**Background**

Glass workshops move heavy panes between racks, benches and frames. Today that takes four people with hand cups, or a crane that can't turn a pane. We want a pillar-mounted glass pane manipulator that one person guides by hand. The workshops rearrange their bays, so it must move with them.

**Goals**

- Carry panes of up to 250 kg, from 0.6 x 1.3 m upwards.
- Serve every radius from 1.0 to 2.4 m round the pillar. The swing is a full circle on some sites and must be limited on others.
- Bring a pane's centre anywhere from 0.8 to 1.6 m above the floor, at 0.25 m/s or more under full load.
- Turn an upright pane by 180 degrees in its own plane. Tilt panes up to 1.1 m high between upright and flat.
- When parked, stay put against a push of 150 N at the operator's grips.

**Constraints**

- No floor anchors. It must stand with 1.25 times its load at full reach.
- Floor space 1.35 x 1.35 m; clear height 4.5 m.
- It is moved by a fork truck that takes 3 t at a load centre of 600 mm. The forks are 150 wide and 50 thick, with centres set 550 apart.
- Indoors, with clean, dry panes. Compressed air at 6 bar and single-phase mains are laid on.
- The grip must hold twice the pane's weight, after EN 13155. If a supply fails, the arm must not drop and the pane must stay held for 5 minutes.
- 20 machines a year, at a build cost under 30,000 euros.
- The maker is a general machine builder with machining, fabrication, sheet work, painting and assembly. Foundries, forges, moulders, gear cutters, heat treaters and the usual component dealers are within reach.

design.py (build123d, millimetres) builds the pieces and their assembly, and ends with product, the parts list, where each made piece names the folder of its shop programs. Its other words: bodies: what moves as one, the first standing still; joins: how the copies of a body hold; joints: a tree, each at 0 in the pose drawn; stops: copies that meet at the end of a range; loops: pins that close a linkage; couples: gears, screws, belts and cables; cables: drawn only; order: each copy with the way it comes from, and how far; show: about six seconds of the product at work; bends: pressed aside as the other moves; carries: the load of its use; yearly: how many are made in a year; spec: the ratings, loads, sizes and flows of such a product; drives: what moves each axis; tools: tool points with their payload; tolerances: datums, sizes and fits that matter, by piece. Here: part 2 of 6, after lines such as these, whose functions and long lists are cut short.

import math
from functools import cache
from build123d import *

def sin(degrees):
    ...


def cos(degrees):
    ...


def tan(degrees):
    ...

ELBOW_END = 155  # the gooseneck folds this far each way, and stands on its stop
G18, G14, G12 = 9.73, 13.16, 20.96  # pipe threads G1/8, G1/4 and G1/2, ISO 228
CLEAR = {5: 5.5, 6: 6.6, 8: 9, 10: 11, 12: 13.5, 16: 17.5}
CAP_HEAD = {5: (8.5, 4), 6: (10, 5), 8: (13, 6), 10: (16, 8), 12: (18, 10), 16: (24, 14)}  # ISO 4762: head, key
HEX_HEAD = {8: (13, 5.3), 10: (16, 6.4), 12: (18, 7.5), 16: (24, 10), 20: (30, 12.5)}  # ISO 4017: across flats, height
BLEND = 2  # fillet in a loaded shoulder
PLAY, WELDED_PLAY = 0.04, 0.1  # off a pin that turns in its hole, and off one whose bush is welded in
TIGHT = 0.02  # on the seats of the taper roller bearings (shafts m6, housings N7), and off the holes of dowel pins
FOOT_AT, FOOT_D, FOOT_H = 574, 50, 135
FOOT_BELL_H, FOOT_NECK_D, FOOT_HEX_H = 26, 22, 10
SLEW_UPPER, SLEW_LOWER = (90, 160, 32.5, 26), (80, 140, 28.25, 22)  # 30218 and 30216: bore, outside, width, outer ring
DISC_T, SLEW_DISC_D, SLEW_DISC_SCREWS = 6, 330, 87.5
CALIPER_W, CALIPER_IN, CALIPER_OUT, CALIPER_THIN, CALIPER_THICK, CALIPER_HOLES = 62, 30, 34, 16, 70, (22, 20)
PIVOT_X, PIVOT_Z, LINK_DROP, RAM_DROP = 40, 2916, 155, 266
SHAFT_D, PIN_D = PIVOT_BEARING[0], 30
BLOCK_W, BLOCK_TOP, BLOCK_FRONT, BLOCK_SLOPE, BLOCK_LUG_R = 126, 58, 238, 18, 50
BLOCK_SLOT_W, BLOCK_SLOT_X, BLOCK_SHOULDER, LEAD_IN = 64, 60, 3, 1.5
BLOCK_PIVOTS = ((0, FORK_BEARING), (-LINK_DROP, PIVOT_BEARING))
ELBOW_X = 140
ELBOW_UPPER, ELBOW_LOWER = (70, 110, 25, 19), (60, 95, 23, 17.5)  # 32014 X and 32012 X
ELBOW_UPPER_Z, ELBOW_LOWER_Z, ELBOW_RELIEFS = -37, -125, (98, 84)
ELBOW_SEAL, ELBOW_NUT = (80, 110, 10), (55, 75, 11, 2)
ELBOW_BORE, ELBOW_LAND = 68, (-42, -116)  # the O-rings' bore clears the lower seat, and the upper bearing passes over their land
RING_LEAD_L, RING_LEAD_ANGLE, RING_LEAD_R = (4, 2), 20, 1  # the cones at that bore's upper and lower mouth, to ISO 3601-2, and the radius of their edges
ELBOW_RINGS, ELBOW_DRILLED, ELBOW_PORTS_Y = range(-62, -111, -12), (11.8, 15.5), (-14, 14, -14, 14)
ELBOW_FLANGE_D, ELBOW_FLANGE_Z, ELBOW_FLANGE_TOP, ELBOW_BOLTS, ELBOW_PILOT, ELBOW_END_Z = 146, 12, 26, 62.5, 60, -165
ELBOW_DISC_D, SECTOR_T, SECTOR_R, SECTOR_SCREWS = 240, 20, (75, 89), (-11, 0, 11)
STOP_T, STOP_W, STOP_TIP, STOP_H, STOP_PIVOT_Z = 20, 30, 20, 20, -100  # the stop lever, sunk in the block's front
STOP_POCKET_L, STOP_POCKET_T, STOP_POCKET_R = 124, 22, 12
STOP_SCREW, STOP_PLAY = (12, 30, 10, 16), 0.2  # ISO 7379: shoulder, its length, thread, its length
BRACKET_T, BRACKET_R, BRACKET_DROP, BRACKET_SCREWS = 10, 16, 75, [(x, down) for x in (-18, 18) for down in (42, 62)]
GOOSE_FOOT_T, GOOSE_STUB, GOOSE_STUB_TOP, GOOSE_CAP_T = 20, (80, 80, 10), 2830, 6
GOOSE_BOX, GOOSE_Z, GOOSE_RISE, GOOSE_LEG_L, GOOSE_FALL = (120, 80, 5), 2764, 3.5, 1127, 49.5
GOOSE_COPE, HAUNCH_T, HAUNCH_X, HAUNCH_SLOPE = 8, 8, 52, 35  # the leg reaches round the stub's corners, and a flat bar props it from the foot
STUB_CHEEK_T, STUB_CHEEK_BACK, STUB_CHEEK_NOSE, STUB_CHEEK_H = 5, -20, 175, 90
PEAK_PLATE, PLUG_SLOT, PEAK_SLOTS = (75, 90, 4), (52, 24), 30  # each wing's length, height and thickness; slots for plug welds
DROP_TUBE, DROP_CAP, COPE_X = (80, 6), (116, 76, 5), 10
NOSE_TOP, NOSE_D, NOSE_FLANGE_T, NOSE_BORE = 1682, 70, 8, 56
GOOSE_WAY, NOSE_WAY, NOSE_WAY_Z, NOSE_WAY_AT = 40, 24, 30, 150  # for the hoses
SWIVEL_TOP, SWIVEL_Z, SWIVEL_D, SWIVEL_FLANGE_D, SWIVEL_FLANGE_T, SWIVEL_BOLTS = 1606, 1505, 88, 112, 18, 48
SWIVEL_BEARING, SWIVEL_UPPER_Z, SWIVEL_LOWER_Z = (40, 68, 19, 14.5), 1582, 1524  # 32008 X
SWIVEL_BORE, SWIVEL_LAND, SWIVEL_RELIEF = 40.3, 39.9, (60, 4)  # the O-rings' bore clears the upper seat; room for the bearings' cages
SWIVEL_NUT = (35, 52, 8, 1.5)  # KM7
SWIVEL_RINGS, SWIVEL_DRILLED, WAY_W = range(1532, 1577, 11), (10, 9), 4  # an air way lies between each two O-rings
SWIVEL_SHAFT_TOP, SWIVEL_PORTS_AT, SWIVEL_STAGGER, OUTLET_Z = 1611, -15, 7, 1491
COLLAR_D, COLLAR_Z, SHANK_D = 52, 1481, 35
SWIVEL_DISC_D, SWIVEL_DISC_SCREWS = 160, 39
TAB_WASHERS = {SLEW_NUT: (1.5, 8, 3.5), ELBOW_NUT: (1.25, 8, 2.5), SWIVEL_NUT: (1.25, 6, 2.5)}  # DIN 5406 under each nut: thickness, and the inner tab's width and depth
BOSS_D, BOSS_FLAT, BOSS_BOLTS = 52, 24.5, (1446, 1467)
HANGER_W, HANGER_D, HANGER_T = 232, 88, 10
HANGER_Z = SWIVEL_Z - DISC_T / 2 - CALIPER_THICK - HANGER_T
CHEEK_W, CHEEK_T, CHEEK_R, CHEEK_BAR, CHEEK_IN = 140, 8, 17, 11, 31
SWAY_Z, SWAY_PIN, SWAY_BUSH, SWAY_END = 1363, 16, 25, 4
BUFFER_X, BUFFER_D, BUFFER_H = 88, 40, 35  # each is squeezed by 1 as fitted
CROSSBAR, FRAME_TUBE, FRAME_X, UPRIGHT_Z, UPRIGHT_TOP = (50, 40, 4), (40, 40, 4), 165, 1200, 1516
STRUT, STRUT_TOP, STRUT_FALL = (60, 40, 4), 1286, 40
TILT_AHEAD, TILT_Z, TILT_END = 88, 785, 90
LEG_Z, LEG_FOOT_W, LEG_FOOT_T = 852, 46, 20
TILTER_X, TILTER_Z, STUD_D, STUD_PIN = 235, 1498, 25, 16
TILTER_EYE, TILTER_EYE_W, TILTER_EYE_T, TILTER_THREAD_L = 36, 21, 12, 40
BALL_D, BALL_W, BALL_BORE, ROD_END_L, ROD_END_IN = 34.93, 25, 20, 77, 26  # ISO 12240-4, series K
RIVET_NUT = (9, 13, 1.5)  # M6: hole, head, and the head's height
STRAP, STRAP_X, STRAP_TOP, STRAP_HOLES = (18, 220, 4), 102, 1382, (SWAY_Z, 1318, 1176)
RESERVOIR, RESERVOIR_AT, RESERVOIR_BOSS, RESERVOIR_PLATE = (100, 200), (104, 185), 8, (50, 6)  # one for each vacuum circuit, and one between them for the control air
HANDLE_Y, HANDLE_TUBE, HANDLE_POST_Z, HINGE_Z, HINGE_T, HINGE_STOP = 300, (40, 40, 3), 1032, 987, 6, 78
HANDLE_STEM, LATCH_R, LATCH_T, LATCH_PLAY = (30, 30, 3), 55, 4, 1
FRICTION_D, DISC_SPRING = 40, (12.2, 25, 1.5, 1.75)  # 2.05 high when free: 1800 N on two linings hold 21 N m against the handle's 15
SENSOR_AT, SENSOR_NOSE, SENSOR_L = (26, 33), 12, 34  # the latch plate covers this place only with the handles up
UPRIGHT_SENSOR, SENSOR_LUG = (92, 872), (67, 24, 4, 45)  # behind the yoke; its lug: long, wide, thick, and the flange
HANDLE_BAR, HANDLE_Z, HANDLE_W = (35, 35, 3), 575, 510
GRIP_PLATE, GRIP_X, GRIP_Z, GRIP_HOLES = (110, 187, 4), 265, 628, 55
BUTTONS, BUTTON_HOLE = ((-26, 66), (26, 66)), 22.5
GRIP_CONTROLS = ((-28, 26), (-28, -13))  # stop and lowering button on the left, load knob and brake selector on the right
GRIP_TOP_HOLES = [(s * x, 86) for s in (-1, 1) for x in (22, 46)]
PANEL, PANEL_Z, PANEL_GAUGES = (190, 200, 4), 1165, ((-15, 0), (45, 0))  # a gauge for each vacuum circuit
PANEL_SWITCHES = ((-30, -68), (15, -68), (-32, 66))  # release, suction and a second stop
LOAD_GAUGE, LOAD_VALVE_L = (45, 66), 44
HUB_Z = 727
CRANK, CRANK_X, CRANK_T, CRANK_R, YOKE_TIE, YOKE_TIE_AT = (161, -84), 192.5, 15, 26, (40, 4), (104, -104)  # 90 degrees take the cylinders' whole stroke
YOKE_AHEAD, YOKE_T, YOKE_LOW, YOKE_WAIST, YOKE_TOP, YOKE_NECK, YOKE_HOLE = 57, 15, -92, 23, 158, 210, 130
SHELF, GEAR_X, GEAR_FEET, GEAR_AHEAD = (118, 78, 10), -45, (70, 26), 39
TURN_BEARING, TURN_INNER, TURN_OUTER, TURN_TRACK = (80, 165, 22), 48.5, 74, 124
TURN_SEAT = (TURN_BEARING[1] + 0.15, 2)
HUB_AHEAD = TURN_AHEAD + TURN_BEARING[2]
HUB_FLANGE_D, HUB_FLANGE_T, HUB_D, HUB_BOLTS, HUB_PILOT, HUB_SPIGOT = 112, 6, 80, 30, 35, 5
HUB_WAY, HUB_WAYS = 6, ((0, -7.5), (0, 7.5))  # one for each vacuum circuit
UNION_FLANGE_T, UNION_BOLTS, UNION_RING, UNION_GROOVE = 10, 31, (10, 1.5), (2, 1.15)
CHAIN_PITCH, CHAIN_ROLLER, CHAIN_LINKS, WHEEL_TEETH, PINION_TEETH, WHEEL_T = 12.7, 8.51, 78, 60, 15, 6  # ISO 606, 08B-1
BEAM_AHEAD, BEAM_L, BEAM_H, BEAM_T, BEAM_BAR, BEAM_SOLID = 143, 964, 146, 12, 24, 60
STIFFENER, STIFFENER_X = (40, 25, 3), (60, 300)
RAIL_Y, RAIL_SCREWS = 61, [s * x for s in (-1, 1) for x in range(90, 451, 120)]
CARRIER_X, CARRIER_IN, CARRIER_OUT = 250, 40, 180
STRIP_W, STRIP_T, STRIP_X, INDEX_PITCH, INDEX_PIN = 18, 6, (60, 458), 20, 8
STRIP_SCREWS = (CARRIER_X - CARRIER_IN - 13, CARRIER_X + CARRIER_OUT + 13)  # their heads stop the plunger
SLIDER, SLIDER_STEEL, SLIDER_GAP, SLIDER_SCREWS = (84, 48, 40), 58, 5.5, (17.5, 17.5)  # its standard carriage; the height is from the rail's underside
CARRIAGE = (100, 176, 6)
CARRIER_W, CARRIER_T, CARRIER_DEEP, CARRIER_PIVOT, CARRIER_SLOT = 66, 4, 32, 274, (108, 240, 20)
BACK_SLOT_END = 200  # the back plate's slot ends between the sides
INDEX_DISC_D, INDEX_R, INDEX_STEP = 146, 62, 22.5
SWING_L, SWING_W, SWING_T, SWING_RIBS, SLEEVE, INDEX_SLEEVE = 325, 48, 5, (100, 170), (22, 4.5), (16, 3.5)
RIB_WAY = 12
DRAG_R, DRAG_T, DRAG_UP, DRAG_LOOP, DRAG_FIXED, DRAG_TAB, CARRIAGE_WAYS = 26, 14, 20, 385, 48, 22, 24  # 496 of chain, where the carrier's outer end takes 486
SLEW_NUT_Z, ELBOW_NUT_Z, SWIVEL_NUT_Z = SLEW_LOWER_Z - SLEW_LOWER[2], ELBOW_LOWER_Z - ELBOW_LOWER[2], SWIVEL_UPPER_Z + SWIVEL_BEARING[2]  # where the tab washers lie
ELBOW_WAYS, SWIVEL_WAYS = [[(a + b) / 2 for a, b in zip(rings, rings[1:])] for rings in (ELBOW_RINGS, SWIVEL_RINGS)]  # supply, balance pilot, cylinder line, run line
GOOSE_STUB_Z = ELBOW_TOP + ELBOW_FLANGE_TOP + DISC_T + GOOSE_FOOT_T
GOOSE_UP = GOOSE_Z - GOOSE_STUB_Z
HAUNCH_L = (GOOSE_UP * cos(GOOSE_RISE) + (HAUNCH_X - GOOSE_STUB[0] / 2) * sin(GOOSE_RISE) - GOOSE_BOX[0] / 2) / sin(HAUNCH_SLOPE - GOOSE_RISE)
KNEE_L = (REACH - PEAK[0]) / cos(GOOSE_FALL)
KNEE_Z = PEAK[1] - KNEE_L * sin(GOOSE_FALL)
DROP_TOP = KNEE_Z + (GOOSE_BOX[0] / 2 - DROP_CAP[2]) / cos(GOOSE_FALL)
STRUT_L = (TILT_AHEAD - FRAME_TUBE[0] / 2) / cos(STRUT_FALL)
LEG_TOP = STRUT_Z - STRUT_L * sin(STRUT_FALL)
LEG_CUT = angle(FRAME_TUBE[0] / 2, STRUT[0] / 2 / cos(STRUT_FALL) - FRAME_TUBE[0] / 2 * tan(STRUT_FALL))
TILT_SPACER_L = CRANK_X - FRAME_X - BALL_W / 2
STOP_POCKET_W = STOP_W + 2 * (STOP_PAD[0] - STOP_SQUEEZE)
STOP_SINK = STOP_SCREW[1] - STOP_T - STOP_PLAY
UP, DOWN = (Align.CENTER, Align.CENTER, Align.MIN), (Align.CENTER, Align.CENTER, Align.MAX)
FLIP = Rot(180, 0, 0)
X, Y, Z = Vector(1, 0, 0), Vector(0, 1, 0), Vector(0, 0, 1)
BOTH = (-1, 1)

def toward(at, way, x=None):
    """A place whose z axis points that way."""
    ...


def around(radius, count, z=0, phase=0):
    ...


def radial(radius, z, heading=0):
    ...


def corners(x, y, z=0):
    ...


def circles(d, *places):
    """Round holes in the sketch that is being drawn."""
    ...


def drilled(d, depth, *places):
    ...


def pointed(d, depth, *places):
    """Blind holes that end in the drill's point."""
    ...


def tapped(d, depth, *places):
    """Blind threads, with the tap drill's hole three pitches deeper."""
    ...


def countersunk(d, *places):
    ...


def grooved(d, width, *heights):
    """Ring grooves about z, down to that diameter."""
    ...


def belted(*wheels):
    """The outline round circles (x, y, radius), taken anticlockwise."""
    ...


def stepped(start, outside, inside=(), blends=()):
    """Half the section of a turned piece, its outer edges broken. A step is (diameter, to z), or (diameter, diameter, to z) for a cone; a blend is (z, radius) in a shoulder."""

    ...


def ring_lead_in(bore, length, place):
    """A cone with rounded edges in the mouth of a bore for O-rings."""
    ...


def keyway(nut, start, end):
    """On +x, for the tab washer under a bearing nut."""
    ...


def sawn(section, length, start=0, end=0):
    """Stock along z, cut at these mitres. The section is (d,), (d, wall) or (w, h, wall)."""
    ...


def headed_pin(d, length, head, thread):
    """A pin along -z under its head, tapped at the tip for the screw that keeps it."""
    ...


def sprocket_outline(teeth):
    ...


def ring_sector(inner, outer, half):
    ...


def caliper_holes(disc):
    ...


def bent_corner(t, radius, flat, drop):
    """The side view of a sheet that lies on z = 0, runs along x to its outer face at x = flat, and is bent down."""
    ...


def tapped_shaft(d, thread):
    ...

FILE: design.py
def make_link_shaft():
    return tapped_shaft(SHAFT_D, 12)


# Elbow

def block_outline():
    """The elbow block's side view, about the upper pivot."""
    notch = (LINK_DROP - BLOCK_TOP - BLOCK_LUG_R) / 2
    with BuildSketch() as outline:
        with BuildLine():
            CenterArc((0, 0), BLOCK_TOP, 90, 180)
            CenterArc((0, -BLOCK_TOP - notch), notch, 90, -180)
            heel = CenterArc((0, -LINK_DROP), BLOCK_LUG_R, 90, 180 + BLOCK_SLOPE) @ 1
            Polyline(heel, (BLOCK_FRONT, heel.Y + (BLOCK_FRONT - heel.X) * tan(BLOCK_SLOPE)), (BLOCK_FRONT, BLOCK_TOP), (0, BLOCK_TOP))
        make_face()
        fillet(outline.vertices().group_by(Axis.X)[-1], 8)
    return outline.sketch


ELBOW_PORTS = [toward((BLOCK_SLOT_X - ELBOW_X, y, z), -X, Y) for y, z in zip(ELBOW_PORTS_Y, ELBOW_WAYS)] + [toward((0, -BLOCK_W / 2, ELBOW_WAYS[-1]), -Y)]  # the last feeds the caliper
STOP_SEAT = toward((BLOCK_FRONT - STOP_POCKET_T, 0, BLOCK_TOP), X, Y)  # on the floor of the stop lever's pocket, with y upward
BRACKET_TOP = ELBOW_FLANGE_TOP + DISC_T / 2 - CALIPER_THICK


def make_elbow_block():
    """Its origin is the upper pivot."""
    top = BLOCK_TOP
    with BuildPart() as block:
        with BuildSketch(Plane.XZ):
            add(block_outline())
        extrude(amount=BLOCK_W / 2, both=True)
        with Locations((BLOCK_SLOT_X, 0, 0)):
            Box(2 * LINK_DROP, BLOCK_SLOT_W, 4 * LINK_DROP, align=(Align.MAX, Align.CENTER, Align.CENTER), mode=Mode.SUBTRACT)
        for z, (_, seat, wide) in BLOCK_PIVOTS:
            sides = [toward((0, s * BLOCK_W / 2, z), s * Y) for s in BOTH]
            drilled(seat, wide, *sides)
            drilled(seat - 2 * BLOCK_SHOULDER, BLOCK_W / 2, *sides)
        drilled(ELBOW_BORE, LINK_DROP, (ELBOW_X, 0, top))
        drilled(ELBOW_UPPER[1] - TIGHT, -ELBOW_UPPER_Z, (ELBOW_X, 0, top))
        drilled(ELBOW_RELIEFS[0], -ELBOW_LAND[0], (ELBOW_X, 0, top))
        ring_lead_in(ELBOW_BORE, RING_LEAD_L[0], Pos(ELBOW_X, 0, top + ELBOW_LAND[0]))  # leads the O-rings in
        with Locations((ELBOW_X, 0, top)):
            Cone((ELBOW_UPPER[1] - TIGHT) / 2, (ELBOW_UPPER[1] - TIGHT) / 2 + LEAD_IN, LEAD_IN, align=DOWN, mode=Mode.SUBTRACT)  # leads the shaft seal in, under the spindle's flange
        drilled(ELBOW_RELIEFS[1], LINK_DROP, (ELBOW_X, 0, top + ELBOW_LAND[1]))
        ring_lead_in(ELBOW_BORE, RING_LEAD_L[1], Pos(ELBOW_X, 0, top + ELBOW_LAND[1]) * FLIP)  # leaves no burr beside the last O-ring
        drilled(ELBOW_LOWER[1] - TIGHT, LINK_DROP, (ELBOW_X, 0, top + ELBOW_LOWER_Z))
        ports = [Pos(ELBOW_X, 0, top) * at for at in ELBOW_PORTS]
        tapped(G18, 9, *ports)
        drilled(5, BLOCK_W / 2, *ports)  # the O-rings pass their mouths, which are deburred and rounded by hand
        with BuildSketch(Plane(STOP_SEAT)):
            RectangleRounded(STOP_POCKET_W, 2 * STOP_POCKET_L, STOP_POCKET_R)
        extrude(amount=STOP_POCKET_T, mode=Mode.SUBTRACT)
        pivot = STOP_SEAT * Pos(0, STOP_PIVOT_Z)
        drilled(STOP_SCREW[0], STOP_SINK, pivot)
        tapped(STOP_SCREW[2], STOP_SINK + STOP_SCREW[3] + 2.5, pivot)
        tapped(8, 18, *[toward((ELBOW_X + x, -BLOCK_W / 2, top + BRACKET_TOP - down), -Y) for x, down in BRACKET_SCREWS])
    return block.part


def way_heading(k):
    """The four air ways of a spindle lie on its diagonals, off the plane in which it bends."""
    return 45 + 90 * k


def way_mouths(drillings, top):
    return around(drillings[1], 4, top, way_heading(0))


SPINDLE_TOP = ELBOW_FLANGE_TOP + DISC_T + 3
SPINDLE_HOLES = around(ELBOW_BOLTS, 8, 0, 22.5)[1:-1]  # none under the gooseneck's leg


def make_elbow_spindle():
    """Four drillings from its top each cross a hole from their own ring groove"""
    top, seat, shoulder = SPINDLE_TOP, ELBOW_NUT_Z + 5, ELBOW_UPPER_Z + ELBOW_UPPER[2]
    land, upper = ELBOW_BORE - 0.2, ELBOW_UPPER[0] + TIGHT
    with BuildPart() as spindle:
        revolve(stepped(ELBOW_END_Z, [(ELBOW_NUT[0], seat), (ELBOW_LOWER[0] + TIGHT, ELBOW_LAND[1]), (land, ELBOW_LAND[0]), (land, upper, ELBOW_UPPER_Z), (upper, shoulder),
                                      (ELBOW_SEAL[0], ELBOW_FLANGE_Z), (ELBOW_FLANGE_D, ELBOW_FLANGE_TOP), (ELBOW_PILOT - PLAY, top)],
                        blends=[(ELBOW_LAND[1], BLEND), (shoulder, 1.5), (ELBOW_FLANGE_Z, 3 * BLEND)]), Axis.Z)
        grooved(ELBOW_NUT[0] - 3, 4, seat - 2)  # thread relief
        keyway(ELBOW_NUT, ELBOW_END_Z, ELBOW_NUT_Z)
        grooved(ELBOW_BORE - 5, 4, *ELBOW_RINGS)
        grooved(ELBOW_BORE - 5, WAY_W, *ELBOW_WAYS)
        for k, (at, z) in enumerate(zip(way_mouths(ELBOW_DRILLED, top), ELBOW_WAYS)):
            pointed(ELBOW_DRILLED[0], top - z + 2, at)
            drilled(G14, 11, at)
            drilled(5, ELBOW_BORE / 2 - ELBOW_DRILLED[1], radial(ELBOW_BORE / 2, z, way_heading(k)))
        drilled(12, ELBOW_FLANGE_TOP - ELBOW_FLANGE_Z, *[Pos(0, 0, ELBOW_FLANGE_TOP) * at for at in SPINDLE_HOLES])
    return spindle.part


SECTOR_HOLES = [Rot(0, 0, 180 + turn) * Pos(sum(SECTOR_R) / 2, 0) for turn in SECTOR_SCREWS]


def make_elbow_brake_disc():
    with BuildPart() as disc:
        with BuildSketch():
            Circle(ELBOW_DISC_D / 2)
            circles(ELBOW_PILOT + 0.4, (0, 0))
            circles(CLEAR[12], *SPINDLE_HOLES)
            circles(CLEAR[8], *SECTOR_HOLES)
        extrude(amount=DISC_T)
    return disc.part


def make_stop_sector():
    """Its ends lie flat against the stop lever."""
    with BuildPart() as sector:
        with BuildSketch():
            add(ring_sector(*SECTOR_R, 180 - ELBOW_END), rotation=180)
            for s in BOTH:
                Rectangle(ELBOW_DISC_D, STOP_TIP, rotation=s * ELBOW_END, mode=Mode.SUBTRACT)
            circles(8, *SECTOR_HOLES)
        extrude(amount=SECTOR_T)
    return sector.part


def make_stop_lever():
    """Its origin lies level with the block's top. It gives between two pads: a full load at 0.5 m/s is stopped within 7 degrees, with 9 kN at the tip"""
    with BuildPart() as lever:
        with BuildSketch():
            with BuildLine():
                Polyline((-STOP_W / 2, STOP_PIVOT_Z), (-STOP_W / 2, -STOP_H / 2), (-STOP_TIP / 2, 0), (-STOP_TIP / 2, STOP_H), (0, STOP_H))
                CenterArc((0, STOP_PIVOT_Z), STOP_W / 2, 180, 90)
                mirror(about=Plane.YZ)
            make_face()
            circles(STOP_SCREW[0], (0, STOP_PIVOT_Z))
        extrude(amount=STOP_T)
    return lever.part


BRACKET_FLAT = (ELBOW_DISC_D - BLOCK_W) / 2 + CALIPER_OUT


def make_caliper_bracket():
    with BuildPart() as bracket:
        extrude(bent_corner(BRACKET_T, BRACKET_R, BRACKET_FLAT, BRACKET_DROP - BRACKET_T), CALIPER_W / 2, both=True)
        drilled(8, BRACKET_T, *[(CALIPER_OUT - CALIPER_HOLES[0], s * CALIPER_HOLES[1], BRACKET_T) for s in BOTH])
        drilled(CLEAR[8], BRACKET_T, *[toward((BRACKET_FLAT, y, BRACKET_T - down), X) for y, down in BRACKET_SCREWS])
        drilled(18, BRACKET_T, toward((BRACKET_FLAT, 0, BRACKET_T - BRACKET_TOP + ELBOW_WAYS[-1]), X))  # round the caliper's air fitting
    return bracket.part


# Gooseneck

def make_gooseneck_foot():
    """The stub and its cheeks are bevelled and welded to it with full penetration; the screws stand clear of these flush seams."""
    with BuildPart() as foot:
        with BuildSketch():
            Circle(ELBOW_FLANGE_D / 2)
            circles(ELBOW_PILOT, (0, 0))
            circles(CLEAR[12], *SPINDLE_HOLES)
        extrude(amount=GOOSE_FOOT_T)
    return foot.part


def make_gooseneck_stub():
    with BuildPart() as stub:
        add(sawn(GOOSE_STUB, GOOSE_STUB_TOP - GOOSE_STUB_Z))
        drilled(GOOSE_WAY, 2 * GOOSE_STUB[2], radial(GOOSE_STUB[0] / 2, GOOSE_UP))  # hose way
    return stub.part


def make_gooseneck_cap():
    with BuildPart() as cap:
        with BuildSketch():
            RectangleRounded(GOOSE_STUB[0] - 6, GOOSE_STUB[1] - 6, 9)
        extrude(amount=GOOSE_CAP_T)
    return cap.part

def make_gooseneck_leg():
    """Its origin lies on the stub's face; its root is coped round the stub's corners."""
    cope = GOOSE_COPE / cos(GOOSE_RISE)
    with BuildPart() as leg:
        with Locations((0, 0, -cope)):
            add(sawn(GOOSE_BOX, GOOSE_LEG_L + cope, GOOSE_RISE, (GOOSE_RISE + GOOSE_FALL) / 2))
        with BuildSketch(Plane(Rot(0, 90 - GOOSE_RISE, 0) * Pos(GOOSE_STUB[0] / 2, 0))):
            RectangleRounded(*GOOSE_STUB[:2], 1.5 * GOOSE_STUB[2])
        extrude(amount=GOOSE_BOX[0], both=True, mode=Mode.SUBTRACT)
    return leg.part


HAUNCH_CUTS = (HAUNCH_SLOPE - 90, HAUNCH_SLOPE - GOOSE_RISE - 90)


def make_gooseneck_haunch():
    """It takes the thrust of the leg's lower wall to the foot, between the cheeks"""
    with BuildPart() as haunch:
        with BuildSketch(Plane.XZ):
            Polygon(*[(s * HAUNCH_T / 2, z + s * HAUNCH_T / 2 * tan(cut)) for z, cut, sides in zip((0, HAUNCH_L), HAUNCH_CUTS, (BOTH, BOTH[::-1])) for s in sides], align=None)
        extrude(amount=GOOSE_BOX[1] / 2, both=True)
    return haunch.part


def make_stub_cheek():
    """It ties the leg's side wall to the stub and the foot; its origin lies on the foot, at the elbow's axis."""
    toe, nose = HAUNCH_X + 2, STUB_CHEEK_NOSE - STUB_CHEEK_H / 2
    low, middle, high = [GOOSE_UP + (nose - GOOSE_STUB[0] / 2) * tan(GOOSE_RISE) + s * STUB_CHEEK_H / 2 for s in (-1, 0, 1)]
    with BuildPart() as cheek:
        with BuildSketch() as outline:
            Polygon((STUB_CHEEK_BACK, 0), (toe, 0), (toe + low / tan(HAUNCH_SLOPE), low), (STUB_CHEEK_NOSE, middle), (nose, high), (STUB_CHEEK_BACK, GOOSE_UP + STUB_CHEEK_H / 2), align=None)
            fillet(outline.vertices().filter_by_position(Axis.X, toe + 1, STUB_CHEEK_NOSE + 1), 25)
            with Locations((STUB_CHEEK_BACK + PLUG_SLOT[1] + 2, GOOSE_UP)):
                SlotOverall(*PLUG_SLOT, rotation=90, mode=Mode.SUBTRACT)
        extrude(amount=STUB_CHEEK_T)
    return cheek.part


def make_peak_plate():
    """It lies over the mitre between leg and knee, which is its y axis."""
    (long, high, t), fall = PEAK_PLATE, (GOOSE_RISE + GOOSE_FALL) / 2
    with BuildPart() as plate:
        with BuildSketch():
            RectangleRounded(2 * long, high, 15, rotation=-fall)
            Rectangle(2 * long, 4 * high, align=(Align.MIN, Align.CENTER), mode=Mode.INTERSECT)
            with Locations((PEAK_SLOTS, -PEAK_SLOTS * tan(fall))):
                SlotOverall(*PLUG_SLOT, rotation=90 - fall / 2, mode=Mode.SUBTRACT)
            mirror(about=Plane.YZ)
        extrude(amount=t)
    return plate.part


def make_gooseneck_knee():
    """Its lower end is coped round the drop tube."""
    with BuildPart() as knee:
        add(sawn(GOOSE_BOX, KNEE_L - COPE_X / cos(GOOSE_FALL), -(GOOSE_RISE + GOOSE_FALL) / 2, -GOOSE_FALL))
        with Locations(Pos(0, 0, KNEE_L) * Rot(0, 90 + GOOSE_FALL, 0)):
            Cylinder(DROP_TUBE[0] / 2, KNEE_L, mode=Mode.SUBTRACT)
    return knee.part


def make_drop_cap():
    with BuildPart() as cap:
        with BuildSketch():
            Ellipse(DROP_CAP[0] / 2, DROP_CAP[1] / 2)
        extrude(amount=DROP_CAP[2])
    return cap.part


def make_drop_tube():
    with BuildPart() as tube:
        add(sawn(DROP_TUBE, DROP_TOP - NOSE_TOP, 0, -GOOSE_FALL))
        drilled(GOOSE_WAY, 3 * DROP_TUBE[1], radial(DROP_TUBE[0] / 2, KNEE_Z + DROP_TUBE[0] / 2 - NOSE_TOP, 180))  # hose way
    return tube.part


def make_gooseneck_nose():
    high = NOSE_TOP - SWIVEL_TOP
    with BuildPart() as nose:
        revolve(stepped(0, [(SWIVEL_FLANGE_D, NOSE_FLANGE_T), (NOSE_D, NOSE_FLANGE_T + 16), (NOSE_D, DROP_TUBE[0], high - 10), (DROP_TUBE[0], high)], [(NOSE_BORE, high)]), Axis.Z)
        drilled(CLEAR[8], NOSE_FLANGE_T, *around(SWIVEL_BOLTS, 6, NOSE_FLANGE_T))
        drilled(NOSE_WAY, DROP_TUBE[0] / 2, radial(DROP_TUBE[0] / 2, NOSE_WAY_Z, NOSE_WAY_AT))  # the hoses come out here
    return nose.part


# Tool swivel; heights from the housing's underside

SWIVEL_PORTS = [radial(SWIVEL_D / 2, z - SWIVEL_Z, SWIVEL_PORTS_AT + (-1) ** k * SWIVEL_STAGGER) * Rot(0, 0, 180 * k) for k, z in enumerate(SWIVEL_WAYS)]  # their elbows point left and right in turn
COLLAR_PORTS = [radial(COLLAR_D / 2, OUTLET_Z - SWIVEL_Z, way_heading(k)) for k in range(len(SWIVEL_WAYS))]


def make_swivel_housing():
    outside, (relief, deep) = SWIVEL_BEARING[1], SWIVEL_RELIEF
    high, low, upper = SWIVEL_TOP - SWIVEL_Z, SWIVEL_LOWER_Z - SWIVEL_Z, SWIVEL_UPPER_Z - SWIVEL_Z
    with BuildPart() as housing:
        revolve(stepped(0, [(SWIVEL_D, high - SWIVEL_FLANGE_T), (SWIVEL_FLANGE_D, high)],
                        [(outside - TIGHT, low), (relief, low + deep), (SWIVEL_BORE + 1.5, SWIVEL_BORE, low + deep + LEAD_IN), (SWIVEL_BORE, upper - deep), (relief, upper), (outside - TIGHT, high)]), Axis.Z)
        drilled(8, SWIVEL_FLANGE_T - 4, *around(SWIVEL_BOLTS, 6, high))
        drilled(6.8, SWIVEL_FLANGE_T, *around(SWIVEL_BOLTS, 6, high))
        tapped(5, 10, *[at * FLIP for at in around(SWIVEL_DISC_SCREWS, 4, 0, 45)])
        tapped(G18, 9, *SWIVEL_PORTS)
        drilled(5, SWIVEL_D / 2, *SWIVEL_PORTS)
    return housing.part


def make_swivel_shaft():
    """The upper seat is a lighter fit than the lower one, so that the lower bearing passes it and the nut can set the upper"""
    d, top, seat = SWIVEL_BEARING[0], SWIVEL_SHAFT_TOP - SWIVEL_Z, SWIVEL_NUT_Z - 3.5 - SWIVEL_Z
    middle = (SWIVEL_UPPER_Z + SWIVEL_LOWER_Z) / 2 - SWIVEL_Z
    with BuildPart() as shaft:
        revolve(stepped(HANGER_Z + HANGER_T + 2 - SWIVEL_Z, [(SHANK_D - WELDED_PLAY, COLLAR_Z - SWIVEL_Z), (COLLAR_D, 0), (d + TIGHT, middle), (d + TIGHT / 2, seat), (SWIVEL_NUT[0], top)], blends=[(0, 1)]), Axis.Z)
        grooved(SWIVEL_NUT[0] - 2.3, 2.5, seat + 1.25)  # thread relief
        keyway(SWIVEL_NUT, top, SWIVEL_NUT_Z - SWIVEL_Z)
        grooved(SWIVEL_LAND, SWIVEL_UPPER_Z - SWIVEL_LOWER_Z - 2, middle)
        grooved(SWIVEL_BORE - 4, 3.4, *[z - SWIVEL_Z for z in SWIVEL_RINGS])
        grooved(SWIVEL_BORE - 6, WAY_W, *[z - SWIVEL_Z for z in SWIVEL_WAYS])
        pointed(SWIVEL_DRILLED[0], SWIVEL_SHAFT_TOP - OUTLET_Z - 1, *way_mouths(SWIVEL_DRILLED, top))
        drilled(5, d / 2 - SWIVEL_DRILLED[1], *[radial(d / 2, z - SWIVEL_Z, way_heading(k)) for k, z in enumerate(SWIVEL_WAYS)])
        tapped(G18, 7.5, *COLLAR_PORTS)
        pointed(6, COLLAR_D / 2 - SWIVEL_DRILLED[1], *COLLAR_PORTS)
        tapped(10, 20, *[radial(SHANK_D / 2, z - SWIVEL_Z, 90) for z in BOSS_BOLTS])
    return shaft.part


def make_swivel_brake_disc():
    with BuildPart() as disc:
        with BuildSketch():
            Circle(SWIVEL_DISC_D / 2)
            circles(SWIVEL_RELIEF[0], (0, 0))
        extrude(amount=DISC_T)
        countersunk(5, *around(SWIVEL_DISC_SCREWS, 4, DISC_T, 45))
    return disc.part


def make_hanger_boss():
    low = HANGER_Z + HANGER_T
    with BuildPart() as boss:
        revolve(stepped(0, [(BOSS_D, COLLAR_Z - low)], [(SHANK_D, COLLAR_Z - low)]), Axis.Z)
        drilled(10.5, BOSS_D / 2, *[radial(BOSS_D / 2, z - low, 90) for z in BOSS_BOLTS])
        with Locations((0, BOSS_FLAT, 0)):
            Box(BOSS_D, BOSS_D, BOSS_D, align=(Align.CENTER, Align.MIN, Align.MIN), mode=Mode.SUBTRACT)  # seat for the screws
    return boss.part


def make_hanger_plate():
    with BuildPart() as plate:
        with BuildSketch():
            RectangleRounded(HANGER_W, HANGER_D, 8)
            circles(8, (-BUFFER_X, 0), (BUFFER_X, 0), *caliper_holes(SWIVEL_DISC_D))
        extrude(amount=HANGER_T)
    return plate.part


def make_hanger_cheek():
    """Its origin is the sway pin."""
    top = HANGER_Z - SWAY_Z
    with BuildPart() as cheek:
        with BuildSketch():
            add(belted((0, 0, CHEEK_R), (CHEEK_W / 2 - 4, top - 4, 4), (4 - CHEEK_W / 2, top - 4, 4)))
            circles(SWAY_PIN, (0, 0))
            for s in BOTH:
                add(belted(*[(s * (CHEEK_BAR / 2 + 3), 22, 3), (s * 38, top - CHEEK_BAR, 3), (s * (CHEEK_BAR / 2 + 3), top - CHEEK_BAR, 3)][::s]), mode=Mode.SUBTRACT)
        extrude(amount=CHEEK_T)
    return cheek.part


def make_sway_pin():
    return headed_pin(SWAY_PIN - WELDED_PLAY, 2 * (CHEEK_IN + CHEEK_T), 22, 8)


# Gripper frame

def make_sway_bush():
    with BuildPart() as bush:
        revolve(stepped(0.2 - CHEEK_IN, [(SWAY_BUSH - 0.1, CHEEK_IN - 0.2)], [(SWAY_PIN, CHEEK_IN - 0.2)]), Axis.Z)
    return bush.part


def make_frame_crossbar():
    half = FRAME_X - FRAME_TUBE[0] / 2
    with BuildPart() as bar:
        add(sawn(CROSSBAR, 2 * half))
        drilled(SWAY_BUSH, CROSSBAR[1], radial(CROSSBAR[1] / 2, half, 90))
        drilled(RIVET_NUT[0], 2 * CROSSBAR[2], *[radial(CROSSBAR[1] / 2, half + s * STRAP_X, 90) for s in BOTH])
    return bar.part


def make_frame_upright():
    with BuildPart() as upright:
        add(sawn(FRAME_TUBE, UPRIGHT_TOP - UPRIGHT_Z))
        drilled(STUD_D, FRAME_TUBE[0], radial(FRAME_TUBE[0] / 2, TILTER_Z - UPRIGHT_Z))
    return upright.part


def make_frame_strut():
    return sawn(STRUT, STRUT_L, -STRUT_FALL, 90 - STRUT_FALL - LEG_CUT)


def make_frame_leg():
    return sawn(FRAME_TUBE, LEG_TOP - LEG_Z, 0, LEG_CUT)


def make_leg_foot():
    with BuildPart() as foot:
        with BuildSketch():
            RectangleRounded(LEG_FOOT_W, LEG_FOOT_W, 6)
            circles(20, (0, 0))  # M20 x 1.5
        extrude(amount=LEG_FOOT_T)
    return foot.part


SENSOR_LUG_X = FRAME_X - FRAME_TUBE[0] / 2 - SENSOR_LUG[0]


def make_sensor_lug():
    """Welded inside the right leg, it holds the valve that reports the pane upright"""
    long, wide, t, flange = SENSOR_LUG
    with BuildPart() as lug:
        extrude(bent_corner(t, t, long, flange), wide / 2, both=True)
        drilled(SENSOR_NOSE, t, (UPRIGHT_SENSOR[0] - SENSOR_LUG_X, 0, t))  # M12 x 1
    return lug.part


def make_cylinder_stud():
    """Its origin is the upright's middle."""
    shoulder = TILTER_X - FRAME_X - TILTER_EYE_W / 2 - 0.2
    with BuildPart() as stud:
        revolve(stepped(-FRAME_TUBE[0] / 2 - 4, [(STUD_D - 0.1, shoulder), (STUD_PIN - PLAY, shoulder + TILTER_EYE_W + 0.4)]), Axis.Z)
        tapped(8, 16, (0, 0, shoulder + TILTER_EYE_W + 0.4))
    return stud.part


def make_box_strap():
    with BuildPart() as strap:
        with BuildSketch():
            with Locations((0, -STRAP[1] / 2)):
                RectangleRounded(*STRAP[:2], 6)
            circles(CLEAR[6], *[(0, z - STRAP_TOP) for z in STRAP_HOLES])
        extrude(amount=STRAP[2])
    return strap.part


def make_handle_arm():
    return sawn(HANDLE_TUBE, HANDLE_Y - FRAME_TUBE[0] / 2, 0, 45)


def make_handle_bridge():
    return sawn(HANDLE_TUBE, 2 * FRAME_X, -45, 45)


def make_handle_post():
    return sawn(HANDLE_TUBE, SWAY_Z - HANDLE_TUBE[0] / 2 - HANDLE_POST_Z)


def make_reservoir_plate():
    with BuildPart() as plate:
        with BuildSketch():
            Rectangle(2 * FRAME_X - HANDLE_TUBE[0], RESERVOIR_PLATE[0])
            circles(CLEAR[8], *[(s * RESERVOIR_AT[0], 0) for s in (-1, 0, 1)])
        extrude(amount=RESERVOIR_PLATE[1])
    return plate.part


HINGE_STOPS = ((-HANDLE_STEM[0] / 2 - 4, -HINGE_STOP), (HINGE_STOP, HANDLE_STEM[0] / 2 + 4))
LATCH = (LATCH_R * cos(45), -LATCH_R * sin(45))


def make_hinge_cheek():
    """The handles swing up out of the way of a pane that lies flat"""
    with BuildPart() as cheek:
        with BuildSketch():
            add(belted((*HINGE_STOPS[0], 12), (*LATCH, 20), (*HINGE_STOPS[1], 12), (0, 66, 14), (-12, 10, 14)))
            circles(16, LATCH)  # M16 x 1.5 for the plunger
            circles(SENSOR_NOSE, SENSOR_AT)  # M12 x 1 for the sensing valve
            circles(12.5, (0, 0))
            circles(8, *HINGE_STOPS)
        extrude(amount=HINGE_T)
    return cheek.part


def make_handle_stem():
    length = HINGE_Z - HANDLE_Z
    with BuildPart() as stem:
        add(sawn(HANDLE_STEM, length))
        drilled(12.5, HANDLE_STEM[0], radial(HANDLE_STEM[0] / 2, length - HANDLE_BAR[0] / 2))
    return stem.part


def make_latch_plate():
    """The plunger drops into one hole with the handles down, and into the other with them up"""
    with BuildPart() as plate:
        with BuildSketch():
            add(ring_sector(10, LATCH_R + 12, 58), rotation=-90)
            Circle(FRICTION_D / 2)
            circles(12.5, (0, 0))
            circles(INDEX_PIN + 0.3, *[(s * LATCH[0], LATCH[1]) for s in BOTH])
        extrude(amount=LATCH_T)
    return plate.part


def make_handle_bar():
    return sawn(HANDLE_BAR, HANDLE_W)


GRIP_SCREWS = [(38, -30 + s * GRIP_HOLES) for s in BOTH]


def make_grip_plate():
    with BuildPart() as plate:
        with BuildSketch():
            RectangleRounded(*GRIP_PLATE[:2], 6)
            circles(BUTTON_HOLE, *BUTTONS, *GRIP_CONTROLS)
            circles(CLEAR[6], *GRIP_SCREWS)
            circles(4, *GRIP_TOP_HOLES)
        extrude(amount=GRIP_PLATE[2])
    return plate.part


def make_gauge_panel():
    with BuildPart() as panel:
        with BuildSketch():
            RectangleRounded(*PANEL[:2], 6)
            circles(BUTTON_HOLE, *PANEL_SWITCHES)
            circles(G18, *PANEL_GAUGES, LOAD_GAUGE)
        extrude(amount=PANEL[2])
    return panel.part


# Tilt yoke

def make_tilt_crank():
    """Its origin is the tilt axis; x points backward."""
    low = HUB_Z + YOKE_LOW - TILT_Z
    with BuildPart() as crank:
        with BuildSketch():
            add(belted((0, 0, CRANK_R - 1), (TILT_AHEAD - YOKE_AHEAD - YOKE_T / 2, low + 10, 20), (*CRANK, CRANK_R)))
            circles(BALL_BORE, (0, 0), CRANK)
        extrude(amount=CRANK_T)
    return crank.part


UNION_SCREWS = [(0, s * 76) for s in BOTH]
YOKE_CLAMPS = [(s * 88, y) for s in BOTH for y in (YOKE_LOW + 20, YOKE_TOP - 60)]  # hold the plate down while its seat is milled


def make_yoke_plate():
    with BuildPart() as plate:
        with BuildSketch() as outline:
            with Locations((0, YOKE_LOW)):
                Rectangle(2 * CRANK_X, YOKE_WAIST - YOKE_LOW, align=(Align.CENTER, Align.MIN))
                Rectangle(YOKE_NECK, YOKE_TOP - YOKE_LOW, align=(Align.CENTER, Align.MIN))
            fillet(outline.vertices().group_by(Axis.Y)[-2].sort_by(Axis.X)[1:3], 15)
            circles(YOKE_HOLE, (0, 0))
            circles(5, *around(TURN_OUTER, 10))
            circles(CLEAR[6], *YOKE_CLAMPS)
            circles(6, *UNION_SCREWS)
        extrude(amount=YOKE_T)
        drilled(*TURN_SEAT, (0, 0, YOKE_T))  # the bearing's seat
    return plate.part


def make_yoke_tie():
    return sawn(YOKE_TIE, 2 * CRANK_X)


GEAR_SCREWS = [(x, y - 12) for x, y, _ in corners(GEAR_FEET[0] / 2, GEAR_FEET[1] / 2)]


def make_gearbox_shelf():
    """Its origin lies under the gearbox's middle; y points toward the pane. The wide holes line the sprockets up, and shims under the gearbox take up a worn chain."""
    with BuildPart() as shelf:
        with BuildSketch():
            with Locations((6, -2)):
                RectangleRounded(*SHELF[:2], 6)
            circles(CLEAR[8] + 1, *GEAR_SCREWS)
        extrude(amount=SHELF[2])
    return shelf.part


def make_tilt_pin():
    return headed_pin(BALL_BORE - PLAY / 2, BALL_W + TILT_SPACER_L + CRANK_T, 26, 12)


def make_tilt_spacer():
    with BuildPart() as spacer:
        revolve(stepped(0, [(26, TILT_SPACER_L)], [(BALL_BORE + 0.5, TILT_SPACER_L)]), Axis.Z)
    return spacer.part


ROTOR_SCREWS = [Rot(0, 0, turn) * Pos(UNION_BOLTS, 0) for turn in (30, 150, 210, 330)]  # a key reaches them from behind, beside the stator's arm


def make_pane_hub():
    """Two drillings take the vacuum from the union's flange to the beam's face"""
    high, back = BEAM_AHEAD - HUB_AHEAD, Pos(0, 0, -HUB_SPIGOT)
    mouths = [(x, y, high + BEAM_T) for x, y in HUB_WAYS]
    with BuildPart() as hub:
        revolve(stepped(-HUB_SPIGOT, [(TURN_BEARING[0] - PLAY, 0), (HUB_FLANGE_D, HUB_FLANGE_T), (HUB_D, high), (HUB_PILOT - PLAY, high + BEAM_T)]), Axis.Z)
        tapped(G18, 9, *mouths)
        drilled(HUB_WAY, HUB_SPIGOT + high + BEAM_T, *mouths)
        tapped(6, 13, *[back * at * FLIP for at in ROTOR_SCREWS])
        drilled(CLEAR[5], HUB_FLANGE_T, *around(TURN_INNER, 10, HUB_FLANGE_T))
        tapped(10, 22, *around(HUB_BOLTS, 4, high, 45))
    return hub.part


def make_chain_wheel():
    with BuildPart() as wheel:
        with BuildSketch():
            add(sprocket_outline(WHEEL_TEETH))
            circles(HUB_D + 0.3, (0, 0))
            circles(CLEAR[5], *around(TURN_INNER, 10))
        extrude(amount=WHEEL_T)
    return wheel.part


# Suction frame

def make_beam_plate():
    window = BEAM_L / 2 - BEAM_BAR - BEAM_SOLID, (BEAM_H - 3 * BEAM_BAR) / 2
    with BuildPart() as beam:
        with BuildSketch():
            RectangleRounded(BEAM_L, BEAM_H, 4)
            with Locations(*corners(BEAM_SOLID + window[0] / 2, (BEAM_BAR + window[1]) / 2)):
                RectangleRounded(*window, 6, mode=Mode.SUBTRACT)
            circles(HUB_PILOT, (0, 0))
            circles(CLEAR[10], *around(HUB_BOLTS, 4, 0, 45))
            circles(CLEAR[6], *[(x, s * RAIL_Y) for x in RAIL_SCREWS for s in BOTH])
            circles(6, *[(s * x, 0) for x in STRIP_SCREWS for s in BOTH])
            circles(5, *[(s * DRAG_FIXED, -DRAG_R) for s in BOTH])
        extrude(amount=BEAM_T)
    return beam.part


def make_beam_stiffener():
    return sawn(STIFFENER, STIFFENER_X[1] - STIFFENER_X[0])


def make_index_strip():
    """Its origin is the beam's middle."""
    stations = [x for x in range(CARRIER_X % INDEX_PITCH, STRIP_X[1], INDEX_PITCH) if x > STRIP_X[0] + 8 and all(abs(x - s) > 12 for s in STRIP_SCREWS)]
    with BuildPart() as strip:
        with BuildSketch():
            with Locations((sum(STRIP_X) / 2, 0)):
                RectangleRounded(STRIP_X[1] - STRIP_X[0], STRIP_W, 3)
            circles(INDEX_PIN + 0.3, *[(x, 0) for x in stations])
            circles(CLEAR[6], *[(x, 0) for x in STRIP_SCREWS])
        extrude(amount=STRIP_T)
    return strip.part


CARRIAGE_HOLES = [(x, y + s * RAIL_Y) for s in BOTH for x, y, _ in corners(*SLIDER_SCREWS)]


def make_carriage_plate():
    with BuildPart() as plate:
        with BuildSketch():
            RectangleRounded(*CARRIAGE[:2], 5)
            circles(CLEAR[6], *CARRIAGE_HOLES)
            circles(16, (0, 0))  # M16 x 1.5 for the plunger
            circles(5, *[(s * DRAG_TAB, DRAG_R) for s in BOTH])
            circles(14, (0, CARRIAGE_WAYS), (0, -CARRIAGE_WAYS))
        extrude(amount=CARRIAGE[2])
    return plate.part


def carrier_openings(screw_hole, slot_end):
    with BuildSketch() as openings:
        Circle(18)
        SlotOverall(62, 16, rotation=90)
        with Locations(*[(0, s * (CARRIER_SLOT[0] + slot_end) / 2) for s in BOTH]):
            RectangleRounded(CARRIER_SLOT[2], slot_end - CARRIER_SLOT[0], 6)
        with Locations((0, RAIL_Y), (0, -RAIL_Y)):
            Circle(11)
        with Locations(*CARRIAGE_HOLES):
            Circle(screw_hole / 2)
        with Locations((0, CARRIER_PIVOT), (0, -CARRIER_PIVOT)):
            Circle(6.15)
    return openings.sketch


def make_carrier_front():
    ends = [Rot(0, 0, turn) * Pos(CARRIER_PIVOT, 0) for turn in (90, -90)]
    with BuildPart() as front:
        with BuildSketch() as outline:
            Rectangle(CARRIER_W, 2 * CARRIER_PIVOT)
            with Locations(*ends):
                Circle(INDEX_DISC_D / 2)
            fillet(outline.vertices().filter_by(lambda v: abs(abs(v.X) - CARRIER_W / 2) < 1e-3), 25)
            add(carrier_openings(11, CARRIER_SLOT[1]), mode=Mode.SUBTRACT)
            circles(8.3, *[end * Rot(0, 0, k * INDEX_STEP) * Pos(INDEX_R, 0) for end in ends for k in range(-6, 7)])
            with Locations(*[end * Rot(0, 0, s * 62) for end in ends for s in BOTH]):
                SlotArc(Edge.make_circle(38, start_angle=-32, end_angle=32), 22, mode=Mode.SUBTRACT)
        extrude(amount=CARRIER_T)
    return front.part


def make_carrier_back():
    with BuildPart() as back:
        with BuildSketch():
            add(belted((0, CARRIER_PIVOT, 22), (10 - CARRIER_W / 2, CARRIER_PIVOT - 60, 10), (10 - CARRIER_W / 2, 60 - CARRIER_PIVOT, 10),
                       (0, -CARRIER_PIVOT, 22), (CARRIER_W / 2 - 10, 60 - CARRIER_PIVOT, 10), (CARRIER_W / 2 - 10, CARRIER_PIVOT - 60, 10)))
            add(carrier_openings(CLEAR[6], BACK_SLOT_END), mode=Mode.SUBTRACT)
        extrude(amount=CARRIER_T)
    return back.part


def make_carrier_side():
    with BuildPart() as side:
        Box(2 * CARRIER_PIVOT - 124, CARRIER_DEEP - 2 * CARRIER_T, CARRIER_T, align=UP)
    return side.part


def make_pivot_sleeve():
    return sawn(SLEEVE, CARRIER_DEEP - 2 * CARRIER_T)


def make_swing_plate():
    with BuildPart() as plate:
        with BuildSketch():
            with Locations((SWING_L / 2, 0)):
                SlotCenterToCenter(SWING_L, SWING_W)
            circles(12.3, (0, 0), (SWING_L, 0))
            circles(8.3, (INDEX_R, 0))
        extrude(amount=SWING_T)
    return plate.part


def make_swing_rib():
    with BuildPart() as rib:
        with BuildSketch():
            Rectangle(SWING_W - 4, CARRIER_DEEP)
            circles(RIB_WAY, (0, 0))  # for the hose
        extrude(amount=SWING_T)
    return rib.part


def make_stem_sleeve():
    return sawn(SLEEVE, CARRIER_DEEP)


def make_index_sleeve():
    return sawn(INDEX_SLEEVE, CARRIER_DEEP - CARRIER_T)


# Bought parts: fasteners, bearings and seals

def hexagon(across, high, z=0):
    with BuildPart() as prism:
        with BuildSketch(Plane.XY.offset(z)):
            RegularPolygon(across / 2, 6, major_radius=False)
        extrude(amount=high)
    return prism.part


@cache
def make_cap_screw(d, length):
    head, key = CAP_HEAD[d]
    with BuildPart() as screw:
        Cylinder(head / 2, d, align=UP)
        chamfer(screw.edges().sort_by(Axis.Z)[-1], d * 0.09)
        Cylinder(d / 2, length, align=DOWN)
        add(hexagon(key, d, 0.45 * d), mode=Mode.SUBTRACT)
    return screw.part


@cache
def make_hex_bolt(d, length):
    with BuildPart() as bolt:
        add(hexagon(*HEX_HEAD[d]))
        Cylinder(d / 2, length, align=DOWN)
    return bolt.part


@cache
def make_flat_screw(d, length):
    with BuildPart() as screw:
        Cone(d / 2, 1.12 * d, 0.62 * d, align=DOWN)
        Cylinder(d / 2, length, align=DOWN)
        add(hexagon(d - 2, d, -0.4 * d), mode=Mode.SUBTRACT)
    return screw.part

@cache
def make_set_screw(d, length):
    with BuildPart() as screw:
        Cylinder(d / 2, length, align=DOWN)
        add(hexagon(d / 2, d, -d / 2), mode=Mode.SUBTRACT)
    return screw.part


def make_shoulder_screw():
    """Its origin is the shoulder's end."""
    d, long, thread, thread_l = STOP_SCREW
    with BuildPart() as screw:
        revolve(stepped(-thread_l, [(thread, -3), (thread - 2, 0), (d - PLAY / 2, long), (1.5 * d, long + 8)]), Axis.Z)
        add(hexagon(6, 5, long + 3), mode=Mode.SUBTRACT)
    return screw.part


def make_expander_plug():
    """Drawn as set: its mandrel has spread the sleeve into the drilled wall, and is broken off. Its rim lies on z = 0."""
    d = SWIVEL_DRILLED[0] + 4 * TIGHT
    with BuildPart() as plug:
        Cylinder(d / 2, 11, align=DOWN)
        drilled(d / 2, 3, (0, 0, 0))
    return plug.part


@cache
def make_nut(d, high, across=None):
    with BuildPart() as nut:
        add(hexagon(across or HEX_HEAD[d][0], high))
        Cylinder(d / 2, high, align=UP, mode=Mode.SUBTRACT)
    return nut.part


@cache
def make_lock_nut(d, high, collar):
    with BuildPart() as nut:
        add(make_nut(d, high))
        with Locations((0, 0, high)):
            Cone(0.47 * HEX_HEAD[d][0], 0.6 * d, collar, align=UP)
        Cylinder(d / 2, high + collar, align=UP, mode=Mode.SUBTRACT)
    return nut.part


def make_rivet_nut():
    hole, head, high = RIVET_NUT
    with BuildPart() as nut:
        revolve(stepped(-16.5, [(hole, 0), (head, high)], [(6, -10), (7.2, high)]), Axis.Z)
    return nut.part


@cache
def make_ring(bore, outside, high):
    with BuildPart() as ring:
        Cylinder(outside / 2, high, align=UP)
        Cylinder(bore / 2, high, align=UP, mode=Mode.SUBTRACT)
    return ring.part


@cache
def make_rod(d, length, align=DOWN):
    with BuildPart() as rod:
        Cylinder(d / 2, length, align=align)
    return rod.part


@cache
def make_o_ring(bore, cord):
    with BuildPart() as ring:
        Torus((bore + cord) / 2, cord / 2)
    return ring.part


def make_bearing_nut(d, outside, high, pitch):
    """DIN 981"""
    with BuildPart() as nut:
        revolve(stepped(0, [(outside - 8, outside, 3), (outside, high)], [(d, high)]), Axis.Z)
        with PolarLocations(outside / 2, 4):
            Box(6, 7, 2 * high, mode=Mode.SUBTRACT)
    return nut.part


def make_tab_washer(nut):
    """DIN 5406, with one tab bent into the nut's slot; the others are drawn flat"""
    (d, outside, high, _), (t, width, depth) = nut, TAB_WASHERS[nut]
    with BuildPart() as washer:
        with BuildSketch():
            Circle(outside / 2 - 4)
            with Locations(*around(outside / 2 - 1.5, 15)[1:]):
                Rectangle(8, 5)
            with Locations((outside / 2 - 5, 0)):
                Rectangle(2.1 + t, 5, align=(Align.MIN, Align.CENTER))
            Circle(d / 2 + 0.05, mode=Mode.SUBTRACT)
            with Locations((d / 2, 0)):
                Rectangle(2 * depth, width - 0.1)
        extrude(amount=t)
        with Locations((outside / 2 - 2.9, 0, 0)):
            Box(t, 5, 0.7 * high, align=(Align.MIN, Align.CENTER, Align.MIN))
    return washer.part


def make_disc_spring():
    bore, outside, t, high = DISC_SPRING
    with BuildPart() as spring:
        with BuildSketch(Plane.XZ):
            Polygon((outside / 2, 0), (outside / 2, t), (bore / 2, high), (bore / 2, high - t), align=None)
        revolve(axis=Axis.Z)
    return spring.part


def make_shaft_seal(bore, outside, high):
    with BuildPart() as seal:
        revolve(stepped(0, [(outside, high)], [(outside - 5, high - 4), (bore, high)]), Axis.Z)
    return seal.part


TAPER_INSIDES = {  # inner ring's width, corner radii, roller, rollers, raceway angle, roller's lean, apex, and from there to the roller
    SLEW_UPPER: (30, 2.5, 2, 16.4, 21, 15.996, 14.158, -231.165, 255.526),
    SLEW_LOWER: (26, 2.5, 2, 14.1, 21, 15.996, 14.195, -202.961, 224.28),
    ELBOW_UPPER: (25, 1.5, 1.5, 10.3, 24, 16, 14.39, -165.7, 183.2),
    ELBOW_LOWER: (23, 1.5, 1.5, 9, 23, 16, 14.36, -142.4, 158.2),
    SWIVEL_BEARING: (19, 1, 1, 6.6, 22, 13.856, 12.358, -114.304, 126.157),
}


@cache
def make_taper_outer(size):
    (_, outside, _, wide), (_, _, corner, _, _, cone, _, apex, _) = size, TAPER_INSIDES[size]
    with BuildPart() as ring:
        Cylinder(outside / 2, wide, align=UP)
        fillet(ring.edges().filter_by(GeomType.CIRCLE).sort_by(Axis.Z)[0], corner)
        Cone(0.04 - apex * tan(cone), 0.04 + (wide - apex) * tan(cone), wide, align=UP, mode=Mode.SUBTRACT)
    return ring.part


@cache
def make_taper_inner(size):
    (bore, outside, back, _), (wide, corner, _, roller, count, cone, lean, apex, reach) = size, TAPER_INSIDES[size]
    half, long, low, high = cone - lean, 0.68 * wide, back - 0.87 * wide, back - 0.19 * wide
    r_low, r_high = [(z - apex) * tan(lean - half) + 0.05 for z in (low, high)]
    cage, flare = (bore + outside) / 4 + 0.2 * roller, 0.41 * wide * tan(lean)
    with BuildPart() as ring:
        with Locations((0, 0, (low + high) / 2)):
            Cone(cage - flare, cage + flare, 0.82 * wide)
            Cone(cage - flare - 0.12 * roller, cage + flare - 0.12 * roller, 0.82 * wide, mode=Mode.SUBTRACT)
        with Locations(*[at * Rot(0, lean, 0) * Pos(0, 0, reach) for at in around(0, count, apex)]):
            Cone((reach - long / 2) * tan(half), (reach + long / 2) * tan(half), long)
        with BuildSketch(Plane.XZ):
            Polygon((bore / 2, back - wide), (r_low + 0.12 * roller, back - wide), (r_low + 0.12 * roller, low), (r_low, low), (r_high, high),
                    (r_high + 0.35 * roller, high), (r_high + 0.35 * roller, back), (bore / 2, back), align=None)
        revolve(axis=Axis.Z)
        fillet(ring.edges().filter_by(GeomType.CIRCLE).group_by(Axis.Z)[-1].sort_by(SortBy.RADIUS)[0], corner)
    return ring.part


@cache
def make_pivot_outer(size):
    bore, outside, wide = size
    with BuildPart() as ring:
        revolve(stepped(0, [(outside, wide)], [(outside - 10, 1.2), (bore + 10.2, 2.5), (outside - 8.8, wide - 2.5), (bore + 10.2, wide - 1.2), (outside - 10, wide)]), Axis.Z)  # with its two seals
    return ring.part


@cache
def make_pivot_inner(size):
    bore, outside, wide = size
    with BuildPart() as ring:  # each row of rollers is drawn as a ridge
        revolve(stepped(0, [(bore + 10, 3), (outside - 9, wide / 2 - 0.6), (bore + 12, wide / 2 + 0.6), (outside - 9, wide - 3), (bore + 10, wide)], [(bore, wide)]), Axis.Z)
    return ring.part


def make_turn_outer():
    p, h, (_, outside, wide) = TURN_TRACK / 2 + 0.25, 6.2, TURN_BEARING
    with BuildPart() as ring:
        with BuildSketch(Plane.XZ):
            Polygon((p, 0), (outside / 2, 0), (outside / 2, wide), (p, wide), (p, wide / 2 + h), (p + h, wide / 2), (p, wide / 2 - h), align=None)
        revolve(axis=Axis.Z)
        with Locations(*around(TURN_OUTER, 10, wide)):
            CounterBoreHole(CLEAR[5] / 2, 4.75, 5.4)
    return ring.part


def make_turn_inner():
    p, h, (bore, _, wide) = TURN_TRACK / 2 - 0.25, 6.2, TURN_BEARING
    with BuildPart() as ring:
        with BuildSketch(Plane.XZ):
            Polygon((bore / 2, 0), (p, 0), (p, wide / 2 - h - 0.25), (p + h + 0.25, wide / 2), (p, wide / 2 + h + 0.25), (p, wide), (bore / 2, wide), align=None)
        revolve(axis=Axis.Z)
        drilled(5, wide, *around(TURN_INNER, 10, wide))
    return ring.part


@cache
def make_rod_end(female):
    """The ball's bore lies along y, the shank points to -z."""
    with BuildPart() as body:
        Cylinder(23 if female else 25, 18, rotation=(90, 0, 0))
        fillet(body.edges().filter_by(GeomType.CIRCLE), 2.7)
        if female:
            revolve(stepped(-ROD_END_L, [(27.5, -36), (27.5, 17, -20)]), Axis.Z)
            add(hexagon(30, 10, -ROD_END_L))
            drilled(20, 33, Pos(0, 0, -ROD_END_L) * FLIP)
        else:
            revolve(stepped(-ROD_END_L - 1, [(20, -28), (20, 17, -21)]), Axis.Z)
        Sphere(BALL_D / 2 + 0.03, mode=Mode.SUBTRACT)
    return body.part


@cache
def make_rod_end_ball():
    with BuildPart() as ball:
        Sphere(BALL_D / 2)
        Box(BALL_D, BALL_W, BALL_D, mode=Mode.INTERSECT)
        Cylinder(BALL_BORE / 2, BALL_W, rotation=(90, 0, 0), mode=Mode.SUBTRACT)
    return ball.part


# Bought parts: base, air supply and brakes

def make_levelling_foot():
    with BuildPart() as foot:
        with BuildSketch(Plane.XZ):
            with BuildLine():
                Polyline((FOOT_NECK_D / 2, FOOT_BELL_H), (0, FOOT_BELL_H), (0, 0), (FOOT_D / 2, 0), (FOOT_D / 2, 3))
                RadiusArc((FOOT_D / 2, 3), (FOOT_NECK_D / 2, FOOT_BELL_H), -FOOT_D * 0.7)
            make_face()
        revolve(axis=Axis.Z)
        add(hexagon(17, FOOT_HEX_H, FOOT_BELL_H))
    return foot.part
